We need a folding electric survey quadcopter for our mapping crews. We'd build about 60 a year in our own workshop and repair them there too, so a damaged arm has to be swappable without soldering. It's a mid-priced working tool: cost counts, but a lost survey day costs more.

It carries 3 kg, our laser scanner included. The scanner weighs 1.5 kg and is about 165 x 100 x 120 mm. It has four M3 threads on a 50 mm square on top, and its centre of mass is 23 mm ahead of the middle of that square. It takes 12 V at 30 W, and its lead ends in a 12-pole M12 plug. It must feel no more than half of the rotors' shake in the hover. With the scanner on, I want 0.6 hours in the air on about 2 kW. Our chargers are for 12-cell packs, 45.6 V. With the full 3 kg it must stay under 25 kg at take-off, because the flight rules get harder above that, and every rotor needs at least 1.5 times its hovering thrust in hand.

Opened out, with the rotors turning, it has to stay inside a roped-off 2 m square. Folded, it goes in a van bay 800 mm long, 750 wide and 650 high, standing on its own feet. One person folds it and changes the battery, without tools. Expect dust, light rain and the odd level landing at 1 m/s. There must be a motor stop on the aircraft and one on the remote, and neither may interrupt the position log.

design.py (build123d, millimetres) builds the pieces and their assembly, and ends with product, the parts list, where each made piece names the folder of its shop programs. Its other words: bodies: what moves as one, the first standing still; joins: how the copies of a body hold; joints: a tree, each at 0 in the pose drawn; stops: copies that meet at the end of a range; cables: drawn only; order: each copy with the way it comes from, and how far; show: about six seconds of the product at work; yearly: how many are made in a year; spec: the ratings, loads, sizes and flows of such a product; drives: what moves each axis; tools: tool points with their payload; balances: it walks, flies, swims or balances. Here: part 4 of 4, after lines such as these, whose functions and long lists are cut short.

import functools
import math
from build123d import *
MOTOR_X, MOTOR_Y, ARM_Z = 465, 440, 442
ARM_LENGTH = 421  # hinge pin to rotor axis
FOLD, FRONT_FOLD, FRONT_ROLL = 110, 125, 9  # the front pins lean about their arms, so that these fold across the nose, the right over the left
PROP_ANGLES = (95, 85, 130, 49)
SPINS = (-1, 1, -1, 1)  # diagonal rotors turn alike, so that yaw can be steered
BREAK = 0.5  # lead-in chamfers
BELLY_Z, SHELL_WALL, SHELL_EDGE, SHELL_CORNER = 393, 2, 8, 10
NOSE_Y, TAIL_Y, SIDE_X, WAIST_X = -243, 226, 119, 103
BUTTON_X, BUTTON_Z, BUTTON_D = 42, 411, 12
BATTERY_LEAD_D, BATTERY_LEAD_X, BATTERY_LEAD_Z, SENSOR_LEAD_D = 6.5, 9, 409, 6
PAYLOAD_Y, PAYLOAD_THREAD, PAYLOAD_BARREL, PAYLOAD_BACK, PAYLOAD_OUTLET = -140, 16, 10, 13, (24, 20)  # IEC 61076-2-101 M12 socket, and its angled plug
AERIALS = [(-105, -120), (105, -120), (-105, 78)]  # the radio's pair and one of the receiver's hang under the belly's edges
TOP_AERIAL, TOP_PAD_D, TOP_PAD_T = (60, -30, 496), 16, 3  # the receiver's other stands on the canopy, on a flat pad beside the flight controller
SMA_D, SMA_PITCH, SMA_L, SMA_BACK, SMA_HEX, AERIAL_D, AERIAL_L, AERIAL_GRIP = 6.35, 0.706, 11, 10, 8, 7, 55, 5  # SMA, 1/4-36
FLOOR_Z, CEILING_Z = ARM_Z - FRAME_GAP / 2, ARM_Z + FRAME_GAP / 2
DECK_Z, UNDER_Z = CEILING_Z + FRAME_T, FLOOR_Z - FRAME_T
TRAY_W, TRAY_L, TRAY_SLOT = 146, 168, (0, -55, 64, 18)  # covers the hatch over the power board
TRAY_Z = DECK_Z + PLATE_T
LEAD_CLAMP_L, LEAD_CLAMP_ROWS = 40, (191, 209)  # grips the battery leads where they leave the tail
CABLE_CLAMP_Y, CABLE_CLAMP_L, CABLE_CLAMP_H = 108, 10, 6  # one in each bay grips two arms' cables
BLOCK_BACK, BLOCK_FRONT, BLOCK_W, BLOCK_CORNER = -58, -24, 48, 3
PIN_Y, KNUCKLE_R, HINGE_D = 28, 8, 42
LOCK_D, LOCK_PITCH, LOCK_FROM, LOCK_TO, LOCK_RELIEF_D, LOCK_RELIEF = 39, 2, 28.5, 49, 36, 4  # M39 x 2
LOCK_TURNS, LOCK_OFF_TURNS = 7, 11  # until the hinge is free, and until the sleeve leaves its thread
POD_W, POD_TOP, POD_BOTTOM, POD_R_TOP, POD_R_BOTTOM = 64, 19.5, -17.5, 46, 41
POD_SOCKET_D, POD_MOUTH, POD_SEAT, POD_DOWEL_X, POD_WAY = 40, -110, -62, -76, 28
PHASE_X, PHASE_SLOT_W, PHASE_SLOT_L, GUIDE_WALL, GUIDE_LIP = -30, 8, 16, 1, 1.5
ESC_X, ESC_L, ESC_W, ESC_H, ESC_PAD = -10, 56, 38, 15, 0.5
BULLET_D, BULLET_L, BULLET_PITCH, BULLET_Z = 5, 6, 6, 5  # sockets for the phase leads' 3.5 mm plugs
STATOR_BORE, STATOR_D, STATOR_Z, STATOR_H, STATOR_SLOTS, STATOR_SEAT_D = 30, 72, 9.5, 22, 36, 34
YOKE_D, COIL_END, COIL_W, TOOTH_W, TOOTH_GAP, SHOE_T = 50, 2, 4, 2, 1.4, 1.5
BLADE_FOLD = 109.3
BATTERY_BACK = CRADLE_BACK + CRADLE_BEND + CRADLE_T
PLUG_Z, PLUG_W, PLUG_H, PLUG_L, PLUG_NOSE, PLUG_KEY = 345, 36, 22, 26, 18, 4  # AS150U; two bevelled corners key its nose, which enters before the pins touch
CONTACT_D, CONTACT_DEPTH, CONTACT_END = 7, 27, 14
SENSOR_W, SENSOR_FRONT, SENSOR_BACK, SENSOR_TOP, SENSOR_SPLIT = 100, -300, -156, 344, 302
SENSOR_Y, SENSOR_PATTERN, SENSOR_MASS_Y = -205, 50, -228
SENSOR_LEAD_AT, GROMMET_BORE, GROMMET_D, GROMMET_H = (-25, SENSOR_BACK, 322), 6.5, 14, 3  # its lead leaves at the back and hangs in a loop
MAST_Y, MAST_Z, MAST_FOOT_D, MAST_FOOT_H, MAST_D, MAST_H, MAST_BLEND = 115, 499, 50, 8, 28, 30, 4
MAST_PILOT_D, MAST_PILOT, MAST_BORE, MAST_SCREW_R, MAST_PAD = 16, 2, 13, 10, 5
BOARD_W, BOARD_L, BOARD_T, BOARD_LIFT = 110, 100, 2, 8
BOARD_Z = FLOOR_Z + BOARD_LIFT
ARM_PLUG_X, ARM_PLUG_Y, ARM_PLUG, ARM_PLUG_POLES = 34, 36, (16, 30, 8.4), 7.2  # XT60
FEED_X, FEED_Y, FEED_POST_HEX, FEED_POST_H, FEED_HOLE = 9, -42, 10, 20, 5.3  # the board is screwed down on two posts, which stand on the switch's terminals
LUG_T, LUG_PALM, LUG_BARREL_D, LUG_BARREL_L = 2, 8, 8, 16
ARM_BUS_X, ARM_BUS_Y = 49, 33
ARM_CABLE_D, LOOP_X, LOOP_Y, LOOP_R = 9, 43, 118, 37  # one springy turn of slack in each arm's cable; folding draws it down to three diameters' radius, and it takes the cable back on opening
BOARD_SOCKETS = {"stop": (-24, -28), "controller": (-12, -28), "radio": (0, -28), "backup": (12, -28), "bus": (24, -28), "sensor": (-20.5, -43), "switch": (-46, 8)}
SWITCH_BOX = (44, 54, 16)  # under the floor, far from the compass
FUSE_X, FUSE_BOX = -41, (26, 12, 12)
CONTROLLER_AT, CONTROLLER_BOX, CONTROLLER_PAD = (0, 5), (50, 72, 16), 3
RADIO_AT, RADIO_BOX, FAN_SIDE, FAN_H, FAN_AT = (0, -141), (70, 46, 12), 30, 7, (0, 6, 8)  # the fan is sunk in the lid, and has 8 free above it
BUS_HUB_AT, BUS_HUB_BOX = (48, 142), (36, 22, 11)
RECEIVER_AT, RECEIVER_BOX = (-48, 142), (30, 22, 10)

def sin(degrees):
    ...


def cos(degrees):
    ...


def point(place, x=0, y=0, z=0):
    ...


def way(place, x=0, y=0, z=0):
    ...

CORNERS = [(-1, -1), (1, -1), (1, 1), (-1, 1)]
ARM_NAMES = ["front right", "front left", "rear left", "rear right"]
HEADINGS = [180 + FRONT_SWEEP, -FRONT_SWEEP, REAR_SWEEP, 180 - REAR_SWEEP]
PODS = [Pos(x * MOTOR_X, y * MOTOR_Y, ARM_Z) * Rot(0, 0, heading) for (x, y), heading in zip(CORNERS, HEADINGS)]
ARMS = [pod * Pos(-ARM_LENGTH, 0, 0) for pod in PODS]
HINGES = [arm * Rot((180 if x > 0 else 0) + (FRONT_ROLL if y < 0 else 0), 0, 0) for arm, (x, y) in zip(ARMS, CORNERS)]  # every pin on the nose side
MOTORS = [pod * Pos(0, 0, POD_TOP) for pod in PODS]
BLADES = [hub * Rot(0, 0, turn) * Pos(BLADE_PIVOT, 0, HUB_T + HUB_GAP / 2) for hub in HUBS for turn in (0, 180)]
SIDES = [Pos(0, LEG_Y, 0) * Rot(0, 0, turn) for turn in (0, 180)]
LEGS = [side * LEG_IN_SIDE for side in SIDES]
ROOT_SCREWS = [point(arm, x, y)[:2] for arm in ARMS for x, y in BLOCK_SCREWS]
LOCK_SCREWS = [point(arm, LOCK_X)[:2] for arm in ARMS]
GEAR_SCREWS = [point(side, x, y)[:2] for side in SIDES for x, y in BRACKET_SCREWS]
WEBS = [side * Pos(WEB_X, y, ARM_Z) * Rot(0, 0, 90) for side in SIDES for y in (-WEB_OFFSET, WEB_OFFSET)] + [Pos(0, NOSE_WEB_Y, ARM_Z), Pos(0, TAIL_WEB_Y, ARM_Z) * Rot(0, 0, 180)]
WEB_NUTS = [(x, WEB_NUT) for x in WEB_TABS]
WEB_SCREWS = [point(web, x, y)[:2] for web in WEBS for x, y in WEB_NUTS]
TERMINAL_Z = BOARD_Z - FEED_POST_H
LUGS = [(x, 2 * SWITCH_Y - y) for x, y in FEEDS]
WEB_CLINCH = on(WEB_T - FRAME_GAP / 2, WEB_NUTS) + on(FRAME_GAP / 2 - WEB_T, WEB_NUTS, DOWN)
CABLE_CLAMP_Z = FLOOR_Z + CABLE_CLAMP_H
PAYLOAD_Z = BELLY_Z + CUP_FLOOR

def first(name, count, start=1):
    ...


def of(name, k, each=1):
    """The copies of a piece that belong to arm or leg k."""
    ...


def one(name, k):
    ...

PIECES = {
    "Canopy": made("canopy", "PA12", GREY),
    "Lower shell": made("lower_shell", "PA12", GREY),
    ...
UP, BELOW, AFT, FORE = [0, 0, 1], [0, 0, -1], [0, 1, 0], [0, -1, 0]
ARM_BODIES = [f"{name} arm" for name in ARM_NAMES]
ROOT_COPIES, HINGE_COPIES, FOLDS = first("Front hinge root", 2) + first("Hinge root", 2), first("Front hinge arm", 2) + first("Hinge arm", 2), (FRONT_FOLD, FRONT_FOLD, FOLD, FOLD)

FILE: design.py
BLADE_COPIES = [f"Blade {'CW' if SPINS[k // 2] < 0 else 'CCW'}-{k // 4 * 2 + k % 2 + 1}" for k in range(8)]
BLADE_JOINTS = [f"{ARM_NAMES[k // 2]} blade {k % 2 + 1}" for k in range(8)]
ROTOR_JOINTS, SLEEVE_JOINTS, FOLD_JOINTS = ([f"{name} {what}" for name in ARM_NAMES] for what in ("rotor", "sleeve", "fold"))
STOW_WAYS = [heading + turn for heading, turn in zip(HEADINGS, (180, 90, 180, 180))]  # folded blades lie along their arm; the front left pair trails, to pass the right arm's pod
TUCK_TURN = 65  # and is then turned across the nose
STOW_TURNS = [(stow - angle) % 180 - 90 for stow, angle in zip(STOW_WAYS, PROP_ANGLES)]  # the hub across that way
STOW_BLADES = {joint: (STOW_WAYS[k // 2] - PROP_ANGLES[k // 2] - STOW_TURNS[k // 2] - 180 * (k % 2) + 180) % 360 - 180 for k, joint in enumerate(BLADE_JOINTS)}
STOWED = {**dict(zip(ROTOR_JOINTS, STOW_TURNS)), **STOW_BLADES}
FOLDED = [{SLEEVE_JOINTS[k]: 360 * LOCK_TURNS, FOLD_JOINTS[k]: FRONT_FOLD} for k in range(2)]
FOLDED_BEFORE = [{}, FOLDED[0], *2 * [{**FOLDED[0], **FOLDED[1]}]]  # the front right arm folds first, then the front left, then the rear pair

BODIES, JOINS, JOINTS, STOPS, DRIVES = {"frame": ["Lower plate-1"]}, [], [], [], []
for k, name in enumerate(ARM_NAMES):
    BODIES[ARM_BODIES[k]] = [HINGE_COPIES[k], *(one(piece, k) for piece in ("Sleeve O-ring", "Arm tube", "Hinge dowel", "Pod dowel", "Pod", "Pod cover", "Lead guide", "Thermal pad", "Speed controller", "Motor base", "Motor stator", "Bearing spacer", "Bearing wave washer")),
                             *of("Hinge bush", k, 2), *of("Bearing outer ring", k, 2), *of("Cover screw", k, 4), *of("Controller screw", k, 4), *of("Motor screw", k, 4), *([one("Stowage hook", k - 2)] if k > 1 else [])]
    BODIES[SLEEVE_JOINTS[k]] = [one("Lock sleeve", k)]
    BODIES[ROTOR_JOINTS[k]] = [*(one(piece, k) for piece in ("Bell", "Rotor ring", "Rotor magnets", "Motor shaft", "Shaft spacer", "Retainer", "Retainer screw", "Hub", "Hub plate")), *of("Hub screw", k, 4),
                               *of("Blade washer", k, 4), *(copy for piece in ("Bearing inner ring", "Blade bush", "Blade spring", "Blade screw washer", "Blade screw") for copy in of(piece, k, 2))]
    JOINS += [[one(a, k), one(b, k), how] for a, b, how in (
        ("Root dowel", "Root block", "press"), ("Arm tube", "Pod", "glue"), ("Pod dowel", "Pod", "press"), ("Motor stator", "Motor base", "glue"),
        ("Rotor ring", "Bell", "glue"), ("Rotor magnets", "Rotor ring", "glue"), ("Motor shaft", "Bell", "press"), ("Lead guide", "Pod", "glue"))]
    JOINS += [[ROOT_COPIES[k], one("Root block", k), "glue"], [one("Cable bush", k), ROOT_COPIES[k], "glue"]]
    JOINS += [[one("Arm tube", k), HINGE_COPIES[k], "glue"], *([copy, HINGE_COPIES[k], "press"] for copy in (one("Hinge dowel", k), *of("Hinge bush", k, 2)))]
    JOINS += [[bush, one("Hub", k), "press"] for bush in of("Blade bush", k, 2)] + [[ring, one("Motor base", k), "press"] for ring in of("Bearing outer ring", k, 2)]
    JOINS += [[ring, one("Motor shaft", k), "press"] for ring in of("Bearing inner ring", k, 2)]  # a push fit, which the retainer clamps through the shaft spacer
    JOINS += [[one("Arm plug", k), "Power board-1", "solder"]]  # socket and plug are drawn as one; only the socket is soldered, and the plug pulls out
    JOINTS += [
        {"name": FOLD_JOINTS[k], "type": "hinge", "on": "frame", "moves": ARM_BODIES[k], "at": point(HINGES[k], 0, PIN_Y), "axis": way(HINGES[k], z=1), "range": [0, FOLDS[k]],
         "after": {SLEEVE_JOINTS[k]: 360 * LOCK_TURNS, **STOWED, **FOLDED_BEFORE[k]}, "holds_by": [one("Friction pad", k), one("Hinge bush", 2 * k)]},  # the sleeve locks the open arm; friction holds it everywhere else
        {"name": SLEEVE_JOINTS[k], "type": "screw", "on": ARM_BODIES[k], "moves": SLEEVE_JOINTS[k], "at": point(ARMS[k], LOCK_FROM), "axis": way(ARMS[k], 1), "pitch": LOCK_PITCH, "range": [0, 360 * LOCK_OFF_TURNS],
         "comes_out": True, "holds_by": [one("Sleeve O-ring", k), one("Lock sleeve", k)]},
        {"name": ROTOR_JOINTS[k], "type": "hinge", "on": ARM_BODIES[k], "moves": ROTOR_JOINTS[k], "at": point(MOTORS[k], z=STATOR_Z), "axis": UP}]
    STOPS += [{"joint": FOLD_JOINTS[k], "at": at, "between": [HINGE_COPIES[k], ROOT_COPIES[k]]} for at in (0, FOLDS[k])]
    STOPS += [{"joint": SLEEVE_JOINTS[k], "at": 0, "between": [one("Lock sleeve", k), ROOT_COPIES[k]]}]
    DRIVES += [{"joint": ROTOR_JOINTS[k], "by": [one("Motor stator", k), one("Rotor magnets", k)], "rated": 3, "peak": 5, "speed": 2700 * 6, "brake": False}]
for k, joint in enumerate(BLADE_JOINTS):
    BODIES[joint] = [BLADE_COPIES[k]]
    JOINTS += [{"name": joint, "type": "hinge", "on": ROTOR_JOINTS[k // 2], "moves": joint, "at": point(BLADES[k]), "axis": UP, "range": [-BLADE_FOLD, BLADE_FOLD], "holds_by": [one("Blade washer", 2 * k + 1), BLADE_COPIES[k]]}]
    STOPS += [{"joint": joint, "at": at, "between": [BLADE_COPIES[k], one("Hub", k // 2)]} for at in (-BLADE_FOLD, BLADE_FOLD)]
for k in range(2):
    JOINS += [[one(a, k), one(b, k), how] for a, b, how in (("Leg", "Leg socket", "clamp"), ("Leg", "Tee", "glue"), ("Skid", "Tee", "glue"), ("Leg cap", "Leg socket", "glue"))]
    JOINS += [[foot, one("Skid", k), "press"] for foot in of("Skid foot", k, 2)]
    JOINS += [[one("Stowage hook", k), one("Pod", k + 2), "glue"], [one("Vent mesh", k), ("Lower shell-1", "Tail panel-1")[k], "glue"], [one("Clinch nut", k), "Cradle-1", "press"], [one("Screw ferrule", k), "Battery plate-1", "press"]]
JOINS += [[nut, one("Frame web", k), "press"] for k in range(len(WEBS)) for nut in of("Web nut", k, len(WEB_CLINCH))]
JOINS += [[nut, "Lower plate-1", "press"] for nut in first("Floor nut", 10)]
JOINS += [["Battery plate-1", "Battery catch-1", "snap"], *([rail, "Cradle-1", "glue"] for rail in first("Battery rail", 4))]
JOINS += [[one("Battery cushion", k), seat, "glue"] for k, seat in enumerate(("Cradle-1", "Cradle-1", "Battery rail-3", "Battery rail-4"))]
JOINS += [[insert, "Canopy-1", "press"] for insert in first("Canopy insert", 4)]  # knurled, and melted in with a hot tip
JOINS += [[contact, "Battery-1", "press"] for contact in first("Plug contact", 2)]  # sprung contacts, which a hand pulls out with their plug
JOINS += [["Flight controller-1", "Controller pad-1", "glue"], ["Controller pad-1", "Tray-1", "glue"]]  # the foam is self-adhesive on both faces
JOINS += [[f"{name}-1", "Upper plate-1", "glue"] for name in ("Radio", "Bus hub", "Receiver")] + [["Feed fuse-1", "Lower plate-1", "glue"]]  # double-sided tape
# Every screw in metal, but for the battery's thumb screws and those with lock nuts, is set with medium thread-locker, and the bearings' outer rings with retaining compound; neither is listed as a join
# Each bell is balanced with its ring and magnets, and again with its propeller, to ISO 21940 G 6.3; the spots of balancing putty are left out


def put(names, side=None, travel=30, **more):
    return {"put": [names] if isinstance(names, str) else names, **({"from": side, "travel": travel} if side else {}), **more}


def group(name, *steps):
    return {"group": name, "steps": list(steps)}


def halves(name, count):
    return first(name, count), first(name, count, count + 1)


def root_steps(k):
    return [group(f"root {k + 1}", put(ROOT_COPIES[k]), put(one("Cable bush", k), way(ARMS[k], -1), 15)), put(f"@root {k + 1}", way(ARMS[k], 1), 55)]


def arm_steps(k):
    out, pin, motor, pod, arm = way(ARMS[k], 1), way(HINGES[k], z=1), f"motor {k + 1}", f"pod {k + 1}", f"arm {k + 1}"
    inward, under = [-v for v in out], [-v for v in pin]
    lower, upper = ([one("Bearing outer ring", 2 * k + n), one("Bearing inner ring", 2 * k + n)] for n in (0, 1))
    return [
        group(f"bell {k + 1}", put(one("Bell", k)), put(one("Motor shaft", k), UP, 50), put(one("Rotor ring", k), BELOW, 40), put(one("Rotor magnets", k), BELOW, 40)),
        group(motor, put(one("Motor base", k)), put(upper, BELOW, 40), put(one("Bearing spacer", k), BELOW, 40), put(one("Shaft spacer", k), BELOW, 40), put(lower, BELOW, 20), put(one("Motor stator", k), UP, 30),
              put(f"@bell {k + 1}", UP, 45), put(one("Retainer", k), BELOW, 10), put(one("Retainer screw", k), BELOW, 20)),
        group(f"controller {k + 1}", put(one("Pod cover", k)), put(one("Thermal pad", k), UP, 10), put(one("Speed controller", k), UP, 10), put(of("Controller screw", k, 4), BELOW, 15)),
        group(pod, put(one("Pod", k)), put(one("Bearing wave washer", k), UP, 10), put(f"@{motor}", UP, 20), put(of("Motor screw", k, 4), BELOW, 50), put(one("Lead guide", k), BELOW, 45),
              put(f"@controller {k + 1}", BELOW, 25), put(of("Cover screw", k, 4), BELOW, 15), *([put(one("Stowage hook", k - 2), inward, 35)] if k > 1 else [])),  # the phase leads are plugged in with the cover held open
        group(arm, put(HINGE_COPIES[k]), put(one("Hinge bush", 2 * k), pin, 25), put(one("Hinge bush", 2 * k + 1), under, 25), put(one("Sleeve O-ring", k), out, 50), put(one("Arm tube", k), out, 45),
              put(one("Hinge dowel", k), BELOW, 15), put(one("Lock sleeve", k), out, 360), put(f"@{pod}", out, 55), put(one("Pod dowel", k), BELOW, 15)),
        put(f"@{arm}", out, 40), put(one("Friction pad", k), pin, 20), put(one("Disc spring stack", k), pin, 15), put(one("Hinge screw", k), pin, 55), put(one("Hinge nut", k), under, 15)]


def socket_steps(k):
    return [group(f"socket {k + 1}", put(one("Leg socket", k)), put(one("Leg cap", k), way(LEGS[k], z=1), 15)), put(f"@socket {k + 1}", way(SIDES[k], 1), 40), put(of("Leg bolt", k, 2), way(SIDES[k], y=-1), 35)]


def leg_steps(k):
    down, rear = way(LEGS[k], z=-1), way(SIDES[k], y=-1)
    return [
        group(f"leg {k + 1}", put(one("Tee", k)), put(one("Skid", k), rear, 250), put(one("Leg", k), way(LEGS[k], z=1), 30), put(one("Skid foot", 2 * k), way(SIDES[k], y=1), 35), put(one("Skid foot", 2 * k + 1), rear, 35)),
        put(f"@leg {k + 1}", down, 65), put(one("Pinch screw", k), rear, 20)]


def propeller_steps(k):
    return [group(f"propeller {k + 1}", put(one("Hub", k)), put(of("Blade bush", k, 2), BELOW, 20), put(of("Blade washer", k, 4)[::2], UP, 15), put(BLADE_COPIES[2 * k:2 * k + 2], UP, 20), put(of("Blade washer", k, 4)[1::2], UP, 10),
                  put(one("Hub plate", k), UP, 10), put(of("Blade spring", k, 2), UP, 10), put(of("Blade screw washer", k, 2), UP, 10), put(of("Blade screw", k, 2), UP, 20)),
            put(f"@propeller {k + 1}", UP, 10), put(of("Hub screw", k, 4), UP, 25)]


def web_steps(k):
    nuts = of("Web nut", k, len(WEB_CLINCH))
    return [group(f"web {k + 1}", put(one("Frame web", k)), put(nuts[:len(WEB_NUTS)], UP, 10), put(nuts[len(WEB_NUTS):], BELOW, 10)), put(f"@web {k + 1}", UP, 10)]


FRAME_SCREWS = [halves(name, len(places)) for name, places in (("Root screw", ROOT_SCREWS), ("Spigot screw", LOCK_SCREWS), ("Bracket screw", GEAR_SCREWS), ("Web screw", WEB_SCREWS))]
ORDER = [
    put("Lower plate-1"), put(first("Floor nut", 6), UP, 10), put(first("Floor nut", 4, 7), BELOW, 10), put(first("Belly post", 10), BELOW, 10), put(first("Post screw", 10), UP, 15),
    put(first("Root block", 4), UP, 10), *(step for k in range(4) for step in root_steps(k)), put(first("Root dowel", 4), UP, 15), put(first("Leg bracket", 2), UP, 10), put(first("Standoff", 4), UP, 10),
    *(step for k in range(len(WEBS)) for step in web_steps(k)), *(put(under, BELOW, 20) for over, under in FRAME_SCREWS), put(first("Standoff screw", 4), BELOW, 20),
    group("switch", put(["Power switch-1", *first("Switch terminal", 4)]), put(first("Feed post", 2), UP, 10), put(first("Cable lug", 2), UP, 10), put(first("Terminal washer", 2, 3), UP, 10),
          put(first("Terminal screw", 2, 3), UP, 15)),  # the battery leads come with their lugs and plug already on
    put("@switch", BELOW, 20), put(first("Switch screw", 4), UP, 15), put(first("Board spacer", 4), UP, 10), put(first("Board nut", 4), BELOW, 10), put("Feed fuse-1", BELOW, 10),
    group("tail panel", put("Tail panel-1"), put("Vent mesh-2", FORE, 10), put("Safety button-1", AFT, 25), put("Button nut-1", FORE, 25)),
    put("@tail panel", BELOW, 10), put("Lead clamp-1", BELOW, 15), put(first("Clamp screw", 4), BELOW, 25),
    group("socket cup", put("Socket cup-1"), put("Payload socket-1", UP, 35), put("Socket nut-1", BELOW, 15)), put("@socket cup", BELOW, 10), put(first("Cup screw", 2), BELOW, 15),
    put("Upper plate-1", UP, 10), *(put(over, UP, 20) for over, under in FRAME_SCREWS),
    group("board", put("Power board-1"), put(first("Arm plug", 4), UP, 10)), put("@board", UP, 60), put(first("Board screw", 4), UP, 20),
    put(first("Terminal washer", 2), UP, 10), put(first("Terminal screw", 2), UP, 15), put(first("Cable clamp", 2), UP, 50),
    *(step for k in range(4) for step in arm_steps(k)),  # their cables are looped, plugged in and clamped through the open hatch
    put(first("Cable clamp", 2, 3), UP, 50), put(first("Cable clamp screw", 4), UP, 25),
    *(step for k in range(2) for step in socket_steps(k)), put(first("Post O-ring", 10), BELOW, 10),
    group("lower shell", put("Lower shell-1"), put("Vent mesh-1", AFT, 10), put(first("Aerial socket", 3), UP, 15), put(first("Aerial nut", 3), BELOW, 15), put("Fuse blank-1", BELOW, 10)),
    put("@lower shell", BELOW, 100),  # the aerials' leads run up beside the frame, and are plugged in on the deck
    group("cradle", put("Cradle-1"), put(first("Clinch nut", 2), FORE, 10), put(first("Catch screw", 2), UP, 20), put("Battery catch-1", BELOW, 20), put(first("Catch nut", 2), BELOW, 10),
          *(put(one(name, k), [1 - 2 * (k % 2), 0, 0], 10) for name, count in (("Battery rail", 4), ("Battery cushion", 2)) for k in range(count)), put(first("Battery cushion", 2, 3), BELOW, 10)),
    put("@cradle", BELOW, 10), put(first("Cradle washer", 6), BELOW, 10), put(first("Cradle screw", 6), BELOW, 15),
    put(["Radio-1", "Bus hub-1", "Receiver-1"], UP, 10),  # the board's last leads are plugged in before the tray shuts the hatch
    group("tray", put("Tray-1"), put("Controller pad-1", UP, 10), put("Flight controller-1", UP, 10)), put("@tray", UP, 20), put(first("Tray screw", 4), UP, 15),
    group("canopy", put("Canopy-1"), put("Aerial socket-4", BELOW, 15), put("Aerial nut-4", UP, 15),  # the nut is bedded in silicone, against the rain
          put(first("Canopy insert", 4), BELOW, 10), put("Mast-1", UP, 10), put("Antenna-1", UP, 15), put(first("Mast screw", 3), BELOW, 45)),
    put("@canopy", UP, 100), put(first("Canopy screw", 4), BELOW, 15),
    *(step for k in range(2) for step in leg_steps(k)), put(first("Aerial", 3), BELOW, 10), put("Aerial-4", UP, 10),
    group("isolators", put("Mount bottom plate-1"), put(first("Isolator", 2) + first("Rear isolator", 2), UP, 10), put(first("Isolator screw", 4, 5), BELOW, 15)),
    group("sensor", put(["Sensor body-1", "Sensor head-1", "Sensor grommet-1"]), put("@isolators", UP, 10), put(first("Sensor screw", 4), UP, 15), put("Mount top plate-1", UP, 10), put(first("Isolator screw", 4), UP, 15)),
    put("@sensor", BELOW, 40), put(first("Mount screw", 4), BELOW, 15), put("Payload plug-1", BELOW, 15),
    group("battery", put("Battery plate-1"), *(put([one("Screw ferrule", k), one("Thumb screw", k)], AFT, 15) for k in range(2)), put("Battery-1", FORE, 10), put("Battery handle-1", AFT, 10), put(first("Battery screw", 2), AFT, 50)),
    put("@battery", AFT, 350), put(["Battery plug-1", *first("Plug contact", 2)], AFT, 35),
    *(step for k in range(4) for step in propeller_steps(k))]


def lead(d, colour, *through):
    return {"d": d, "finish": f"{colour} rubber", "through": [list(stop) if isinstance(stop[0], str) else ["frame", list(stop[0]), list(stop[1])] for stop in through]}


def arm_leads(k):
    (sx, sy), out, top, body = CORNERS[k], way(ARMS[k], 1), BOARD_Z + BOARD_T, ARM_BODIES[k]
    low, high, ahead = CABLE_CLAMP_Z, ARM_Z + 10, (0, sy, 0)
    end = (sx * (LOOP_X - LOOP_R), sy * (CABLE_CLAMP_Y - 10), low)  # of the jacket

    def loop(turn, z, climb=0):
        return (sx * (LOOP_X + LOOP_R * cos(turn)), sy * (LOOP_Y + LOOP_R * sin(turn)), z), (sx * sin(turn), -sy * cos(turn), climb)

    def at_end(x, z):
        return (end[0] + sx * x, end[1], low + z), ahead

    cable = lead(ARM_CABLE_D, "black", (end, ahead), loop(180, low), loop(90, low + 6, 0.18), loop(0, high - 7, 0.18), loop(-90, high), loop(180, high), loop(125 if sy < 0 else 90, high - 4, -0.1),
                 *((point(ARMS[k], x), out) for x in (BLOCK_BACK, -KNUCKLE_R - 12)), *((body, point(ARMS[k], x), out) for x in (LOCK_TO, ARM_LENGTH + POD_MOUTH)), (body, point(PODS[k], ESC_X - ESC_L / 2, 0, -7), out))
    cores = [lead(3.4, colour, ((sx * (ARM_PLUG_X + side * ARM_PLUG_POLES / 2), sy * (ARM_PLUG_Y + ARM_PLUG[1]), top + ARM_PLUG[2] / 2), ahead), at_end(1.8 * side, -1)) for side, colour in ((-sx * sy, "red"), (sx * sy, "black"))]
    bus = lead(2.5, "grey", ((sx * ARM_BUS_X, sy * ARM_BUS_Y, top), UP), ((sx * (ARM_BUS_X - 2), sy * (ARM_BUS_Y + 14), ARM_Z), (-0.4 * sx, sy, 0)), ((sx * 22, sy * 68, ARM_Z - 1), (-sx, sy, -0.3)), at_end(0, 2.2))
    socket_x, socket_z, inward = ESC_X + ESC_L / 2 + BULLET_L, POD_BOTTOM + ESC_PAD + BULLET_Z, [-v for v in out]
    phases = [lead(3, "black", *((body, point(PODS[k], x, side * y, z), heading) for x, y, z, heading in (
        (PHASE_X, 4, POD_TOP + STATOR_Z - COIL_END, BELOW), (PHASE_X, 4, socket_z + 3 * PHASE_BEND - 1, BELOW), (PHASE_X + PHASE_BEND, 4, socket_z + 2 * PHASE_BEND - 1, out), (socket_x, BULLET_PITCH, socket_z + 2 * PHASE_BEND, out),
        (socket_x + PHASE_BEND, BULLET_PITCH, socket_z + PHASE_BEND, BELOW), (socket_x, BULLET_PITCH, socket_z, inward)))) for side in (-1, 0, 1)]
    return [cable, *cores, bus, *phases]


def from_board(name):
    return (*BOARD_SOCKETS[name], BOARD_Z + BOARD_T), UP


def to_tray(name):
    x = BOARD_SOCKETS[name][0]
    return from_board(name), ((x, -41, ARM_Z + 6), (0, -0.7, 0.7)), ((x, TRAY_SLOT[1], DECK_Z), UP)


def from_payload(x, y):
    return (x, PAYLOAD_Y + y, PAYLOAD_Z + PAYLOAD_BACK), UP


def to_aerial(x, y, *through):
    """A coaxial lead from its port on the deck, over the frame's edge and down beside it."""
    outward = (math.copysign(1, x), 0, 0)
    return lead(1.8, "brown", *through, ((x - outward[0] * COAX_BEND, y, DECK_LEAD_Z), outward), ((x, y, DECK_LEAD_Z - COAX_BEND), BELOW), ((x, y, BELLY_Z + SHELL_WALL + SMA_BACK), BELOW))


def from_receiver(side):
    """A coaxial lead's way from the receiver's back, round to one side of the deck."""
    return [((RECEIVER_AT[0] + side * 8, RECEIVER_BACK, DECK_LEAD_Z), AFT), ((RECEIVER_AT[0] + side * 20, RECEIVER_BACK + 12, DECK_LEAD_Z), (side, 0, 0)),
            ((side * 72, RECEIVER_BACK + 12, DECK_LEAD_Z), (side, 0, 0)), ((side * 84, RECEIVER_BACK, DECK_LEAD_Z), FORE)]


def scanner_loop():
    """From the scanner's back, down in a loop behind it, and up to the plug: 210 long, for 75 between its ends."""
    (x, y, z), (reach, drop), bend = SENSOR_LEAD_AT, PAYLOAD_OUTLET, 3 * SENSOR_LEAD_D
    low, far, outlet = z - bend, reach + bend, PAYLOAD_Z - PAYLOAD_BARREL - drop
    return [((reach, PAYLOAD_Y, outlet), LEFT), ((far, PAYLOAD_Y, outlet - bend), BELOW), ((far, y + bend, low), BELOW), (((x + far) / 2, y + bend, low - (far - x) / 2), RIGHT), ((x, y + bend, low), UP), ((x, y, z), FORE)]


def twisted(side):
    """One battery lead's way under the floor, where the two lie against each other in a full twist."""
    r, pitch = BATTERY_LEAD_D / 2, TWIST_FROM - TWIST_TO
    slope = 2 * math.pi * r / pitch
    return [((side * r * cos(turn), TWIST_FROM - pitch * turn / 360, FEED_Z + side * r * sin(turn)), (-side * slope * sin(turn), -1, side * slope * cos(turn))) for turn in range(0, 361, 90)]


FEED_Z, TWIST_FROM, TWIST_TO, PHASE_BEND, COAX_BEND = TERMINAL_Z + LUG_T - LUG_BARREL_D / 2, 152, 94, 9.5, 8
DECK_LEAD_Z, PORT_Z, TAIL_LOOP_R, ANTENNA_LOOP_R = DECK_Z + 7, TRAY_Z + 11, (BATTERY_LEAD_Z - PLUG_Z) / 2, 13
CONTROLLER_FRONT, CONTROLLER_BACK = (CONTROLLER_AT[1] + side * CONTROLLER_BOX[1] / 2 for side in (-1, 1))
RECEIVER_BACK = RECEIVER_AT[1] + RECEIVER_BOX[1] / 2
RADIO_FRONT, RADIO_BACK = (RADIO_AT[1] + side * RADIO_BOX[1] / 2 for side in (-1, 1))
(AUX_X, AUX_Y), AUX_Z, AUX_BEND, LEFT, RIGHT = BOARD_SOCKETS["switch"], UNDER_Z - FUSE_BOX[2] / 2, 11, [1, 0, 0], [-1, 0, 0]
# Battery rail, 45.6 V, 44 A hovering and 125 A at most: battery, AS150U plug, two twisted 8 AWG leads with M5 lugs, power switch (150 A, fused), two screwed posts, power board.
# Motor rail, 31 A an arm at most: XT60 plug, one PUR-jacketed flexing cable (two 12 AWG cores and a CAN pair) through hinge and tube, speed controller (80 A), three plugged phase leads (38 A), stator. The motors have no brake and no encoder.
# Stop: the safety button, or the receiver's stop channel by way of the board, opens the power switch, which cuts the motor rail.
# Standby rail, 45.6 V, 1.3 A: from ahead of the cut, through the 4 A feed fuse at the switch, to the board; its lead also carries the current signal and the stop line.
# 12 V, twice, from the standby rail by converters that bear 160 V: 2.5 A (40 W, fused 2 A in and 3 A out) through the belly's socket to the laser scanner, and 0.7 A (10 W, fused 1 A) to the radio with its fan.
# 5 V, 1.1 A, twice, each behind a 1 A fuse: from the standby rail (10 W, 160 V) and from the motor rail (100 V), to the flight controller's two inputs; through the controller, bus hub, receiver and antenna.
# CAN bus: flight controller, bus hub, power board, then each arm's cable to its speed controller; nothing else hangs on it. The antenna has a lead of its own.
# Scanner: besides 12 V, the belly's socket brings it the time pulse and GNSS serial line from the flight controller, and Ethernet to the radio.
# Links: the radio feeds two aerials under the belly, one on each side of the battery, and the receiver one under the belly and one on the canopy, by coaxial leads.
# On the board, plugs that fit each other have one pin-out: JST GH with 2 poles for the stop line, 3 for each arm's bus, 4 for the bus hub, 5 for the backup supply and 6 for the controller's main supply.
# Thin leads end in latching plugs, which are drawn as their sockets only
CABLES = [
    *(lead(BATTERY_LEAD_D, colour, *(((side * BATTERY_LEAD_X, y, z), heading) for y, z, heading in (
        (BATTERY_BACK + CONTACT_END, PLUG_Z, AFT), (TAIL_Y + 2, PLUG_Z, AFT), (TAIL_Y + 2 + TAIL_LOOP_R, PLUG_Z + TAIL_LOOP_R, UP), (TAIL_Y + 2, BATTERY_LEAD_Z, FORE), (TAIL_Y - LEAD_CLAMP_L, BATTERY_LEAD_Z, FORE))),
           *twisted(side), ((side * FEED_X, LUGS[0][1] + LUG_PALM + LUG_BARREL_L, FEED_Z), FORE)) for side, colour in ((-1, "black"), (1, "red"))),
    lead(3.5, "grey", ((-SWITCH_BOX[0] / 2, AUX_Y, AUX_Z), RIGHT), ((FUSE_X + FUSE_BOX[0] / 2, AUX_Y, AUX_Z), RIGHT)),
    lead(3.5, "grey", ((FUSE_X - FUSE_BOX[0] / 2, AUX_Y, AUX_Z), RIGHT), ((AUX_X - 2 * AUX_BEND, AUX_Y, AUX_Z + 14), UP), ((AUX_X - 2 * AUX_BEND, AUX_Y, ARM_Z - 4), UP), ((AUX_X - AUX_BEND, AUX_Y, ARM_Z - 4 + AUX_BEND), LEFT),
         ((AUX_X, AUX_Y, ARM_Z - 4), BELOW), ((AUX_X, AUX_Y, BOARD_Z + BOARD_T), BELOW)),
    *(lead(1.6, colour, ((BUTTON_X + x, TAIL_Y - 19, BUTTON_Z), FORE), ((34 + x, 150, FEED_Z), FORE), ((34 + x, 20, FEED_Z), FORE), ((SWITCH_BOX[0] / 2, 8 - x, FEED_Z), RIGHT)) for x, colour in ((-2.5, "black"), (2.5, "red"))),
    *(lead(3, "grey", *to_tray(name), ((BOARD_SOCKETS[name][0], CONTROLLER_FRONT - 11, PORT_Z), AFT), ((BOARD_SOCKETS[name][0], CONTROLLER_FRONT, PORT_Z), AFT)) for name in ("controller", "backup")),
    *(lead(3, "grey", *to_tray(name), ((math.copysign(36, x), -46, PORT_Z - 1), (math.copysign(0.7, x), 0.7, 0)), ((x, 0, DECK_LEAD_Z), AFT), ((x, y - box[1] / 2, DECK_LEAD_Z), AFT))
      for name, (x, y), box in (("bus", BUS_HUB_AT, BUS_HUB_BOX), ("stop", RECEIVER_AT, RECEIVER_BOX))),
    lead(3, "black", *to_tray("radio"), ((0, -68, PORT_Z - 2), FORE), ((0, RADIO_BACK, DECK_LEAD_Z), FORE)),
    lead(3, "grey", ((-18, RADIO_BACK, DECK_LEAD_Z), AFT), ((-18, CONTROLLER_FRONT, PORT_Z + 3), AFT)),
    *(lead(3, "grey", ((math.copysign(20, x), CONTROLLER_BACK, PORT_Z), AFT), ((math.copysign(38, x), 72, DECK_LEAD_Z), AFT), ((math.copysign(38, x), y - box[1] / 2, DECK_LEAD_Z), AFT))
      for (x, y), box in ((BUS_HUB_AT, BUS_HUB_BOX), (RECEIVER_AT, RECEIVER_BOX))),
    lead(3, "black", ((0, CONTROLLER_BACK, PORT_Z), AFT),  # one turn of slack, so that the canopy lifts far enough to unplug it
         *(((ANTENNA_LOOP_R * (cos(turn) - 1), 66 + ANTENNA_LOOP_R * sin(turn), PORT_Z - turn / 60), (-round(sin(turn)), round(cos(turn)), 0)) for turn in range(0, 361, 90)),
         ((0, MAST_Y - 14, DECK_LEAD_Z), AFT), ((0, MAST_Y, MAST_Z - 11), UP), ((0, MAST_Y, MAST_Z + MAST_H + MAST_PILOT + BREAK), UP)),
    *(lead(3, colour, from_payload(x, 3), ((x, PAYLOAD_Y + 3, FLOOR_Z), UP), ((x, PAYLOAD_Y + 21, ARM_Z - 3), AFT), ((x, -84, ARM_Z - 2), AFT), *onward) for x, colour, onward in (
        (-2, "black", [((BOARD_SOCKETS["sensor"][0], -56, ARM_Z + 1), AFT), (from_board("sensor")[0], BELOW)]),
        (2, "grey", [((6, TRAY_SLOT[1] - 3, CEILING_Z), UP), ((6, CONTROLLER_FRONT - 11, PORT_Z), AFT), ((6, CONTROLLER_FRONT, PORT_Z), AFT)]))),

    lead(4, "blue", from_payload(0, -3), ((0, PAYLOAD_Y - 3, DECK_LEAD_Z - 36), UP), ((0, PAYLOAD_Y - 15, DECK_LEAD_Z - 24), FORE), ((0, RADIO_FRONT - 10, DECK_LEAD_Z - 24), FORE), ((0, RADIO_FRONT - 22, DECK_LEAD_Z - 12), UP),
         ((0, RADIO_FRONT - 10, DECK_LEAD_Z), AFT), ((0, RADIO_FRONT, DECK_LEAD_Z), AFT)),
    *(to_aerial(x, y, ((math.copysign(RADIO_BOX[0] / 2, x), RADIO_BACK - 12, DECK_LEAD_Z), (math.copysign(1, x), 0, 0))) for x, y in AERIALS[:2]),
    to_aerial(*AERIALS[2], *from_receiver(-1), ((-84, AERIALS[2][1] + 13, DECK_LEAD_Z), FORE)),
    lead(1.8, "brown", *from_receiver(1), ((84, TOP_AERIAL[1] + 16, DECK_LEAD_Z), FORE), ((TOP_AERIAL[0] + COAX_BEND, TOP_AERIAL[1], DECK_LEAD_Z), RIGHT),
         ((*TOP_AERIAL[:2], TOP_AERIAL[2] - TOP_PAD_T - SMA_BACK), UP)),  # its way round the deck leaves slack, so that the canopy lifts far enough to unplug it
    lead(SENSOR_LEAD_D, "black", *scanner_loop()),
    *(cable for k in range(4) for cable in arm_leads(k))]

product = {
    "name": "Folding survey quadcopter", "yearly": 60, "pieces": PIECES, "bodies": BODIES, "joins": JOINS, "joints": JOINTS, "stops": STOPS, "drives": DRIVES, "cables": CABLES, "order": ORDER,
    "balances": True,  # it flies; folded, it stands to 11 degrees without its battery and 20 with it
    # Hovering takes 50 N, 2.15 N m and 1920 rpm a rotor, and with the full payload 56 N and 2.4 N m in front; 2700 rpm gives 98 N at 4.25 N m, which is 1.97 times the weight, or 1.83 with the full payload.
    # The arms' lowest bending modes lie at 54 to 59 Hz, above the 45 Hz of full speed; the frame twists at 28 Hz, below the 32 Hz of hovering.
    # On its isolators the scanner bounces at 15 Hz, and the full payload at 11 Hz.
    "tools": [{"on": "Mount bottom plate-1", "at": [0, SENSOR_MASS_Y, SENSOR_SPLIT], "payload_kg": 3}],  # the 1.5 kg scanner as drawn counts toward this
    "show": [{"move": {joint: spin * 1800 + turn for joint, spin, turn in zip(ROTOR_JOINTS, SPINS, STOW_TURNS)}, "seconds": 3, "steady": True},
             {"move": {**STOW_BLADES, **{joint: 360 * LOCK_TURNS for joint in SLEEVE_JOINTS}}, "seconds": 1},
             *({"move": {joint: FRONT_FOLD}, "seconds": 0.9} for joint in FOLD_JOINTS[:2]),
             {"move": {**{joint: FOLD for joint in FOLD_JOINTS[2:]}, ROTOR_JOINTS[1]: SPINS[1] * 1800 + STOW_TURNS[1] + TUCK_TURN}, "seconds": 1}],
    "spec": {"grams": 18500,
             "volts": 45.6, "watts": 2000, "run_hours": 0.6,
             "loads": [*({"on": one("Hub", k), "newtons": 98, "way": UP} for k in range(4)), {"on": "Sensor body-1", "newtons": 50, "way": BELOW}]},
}
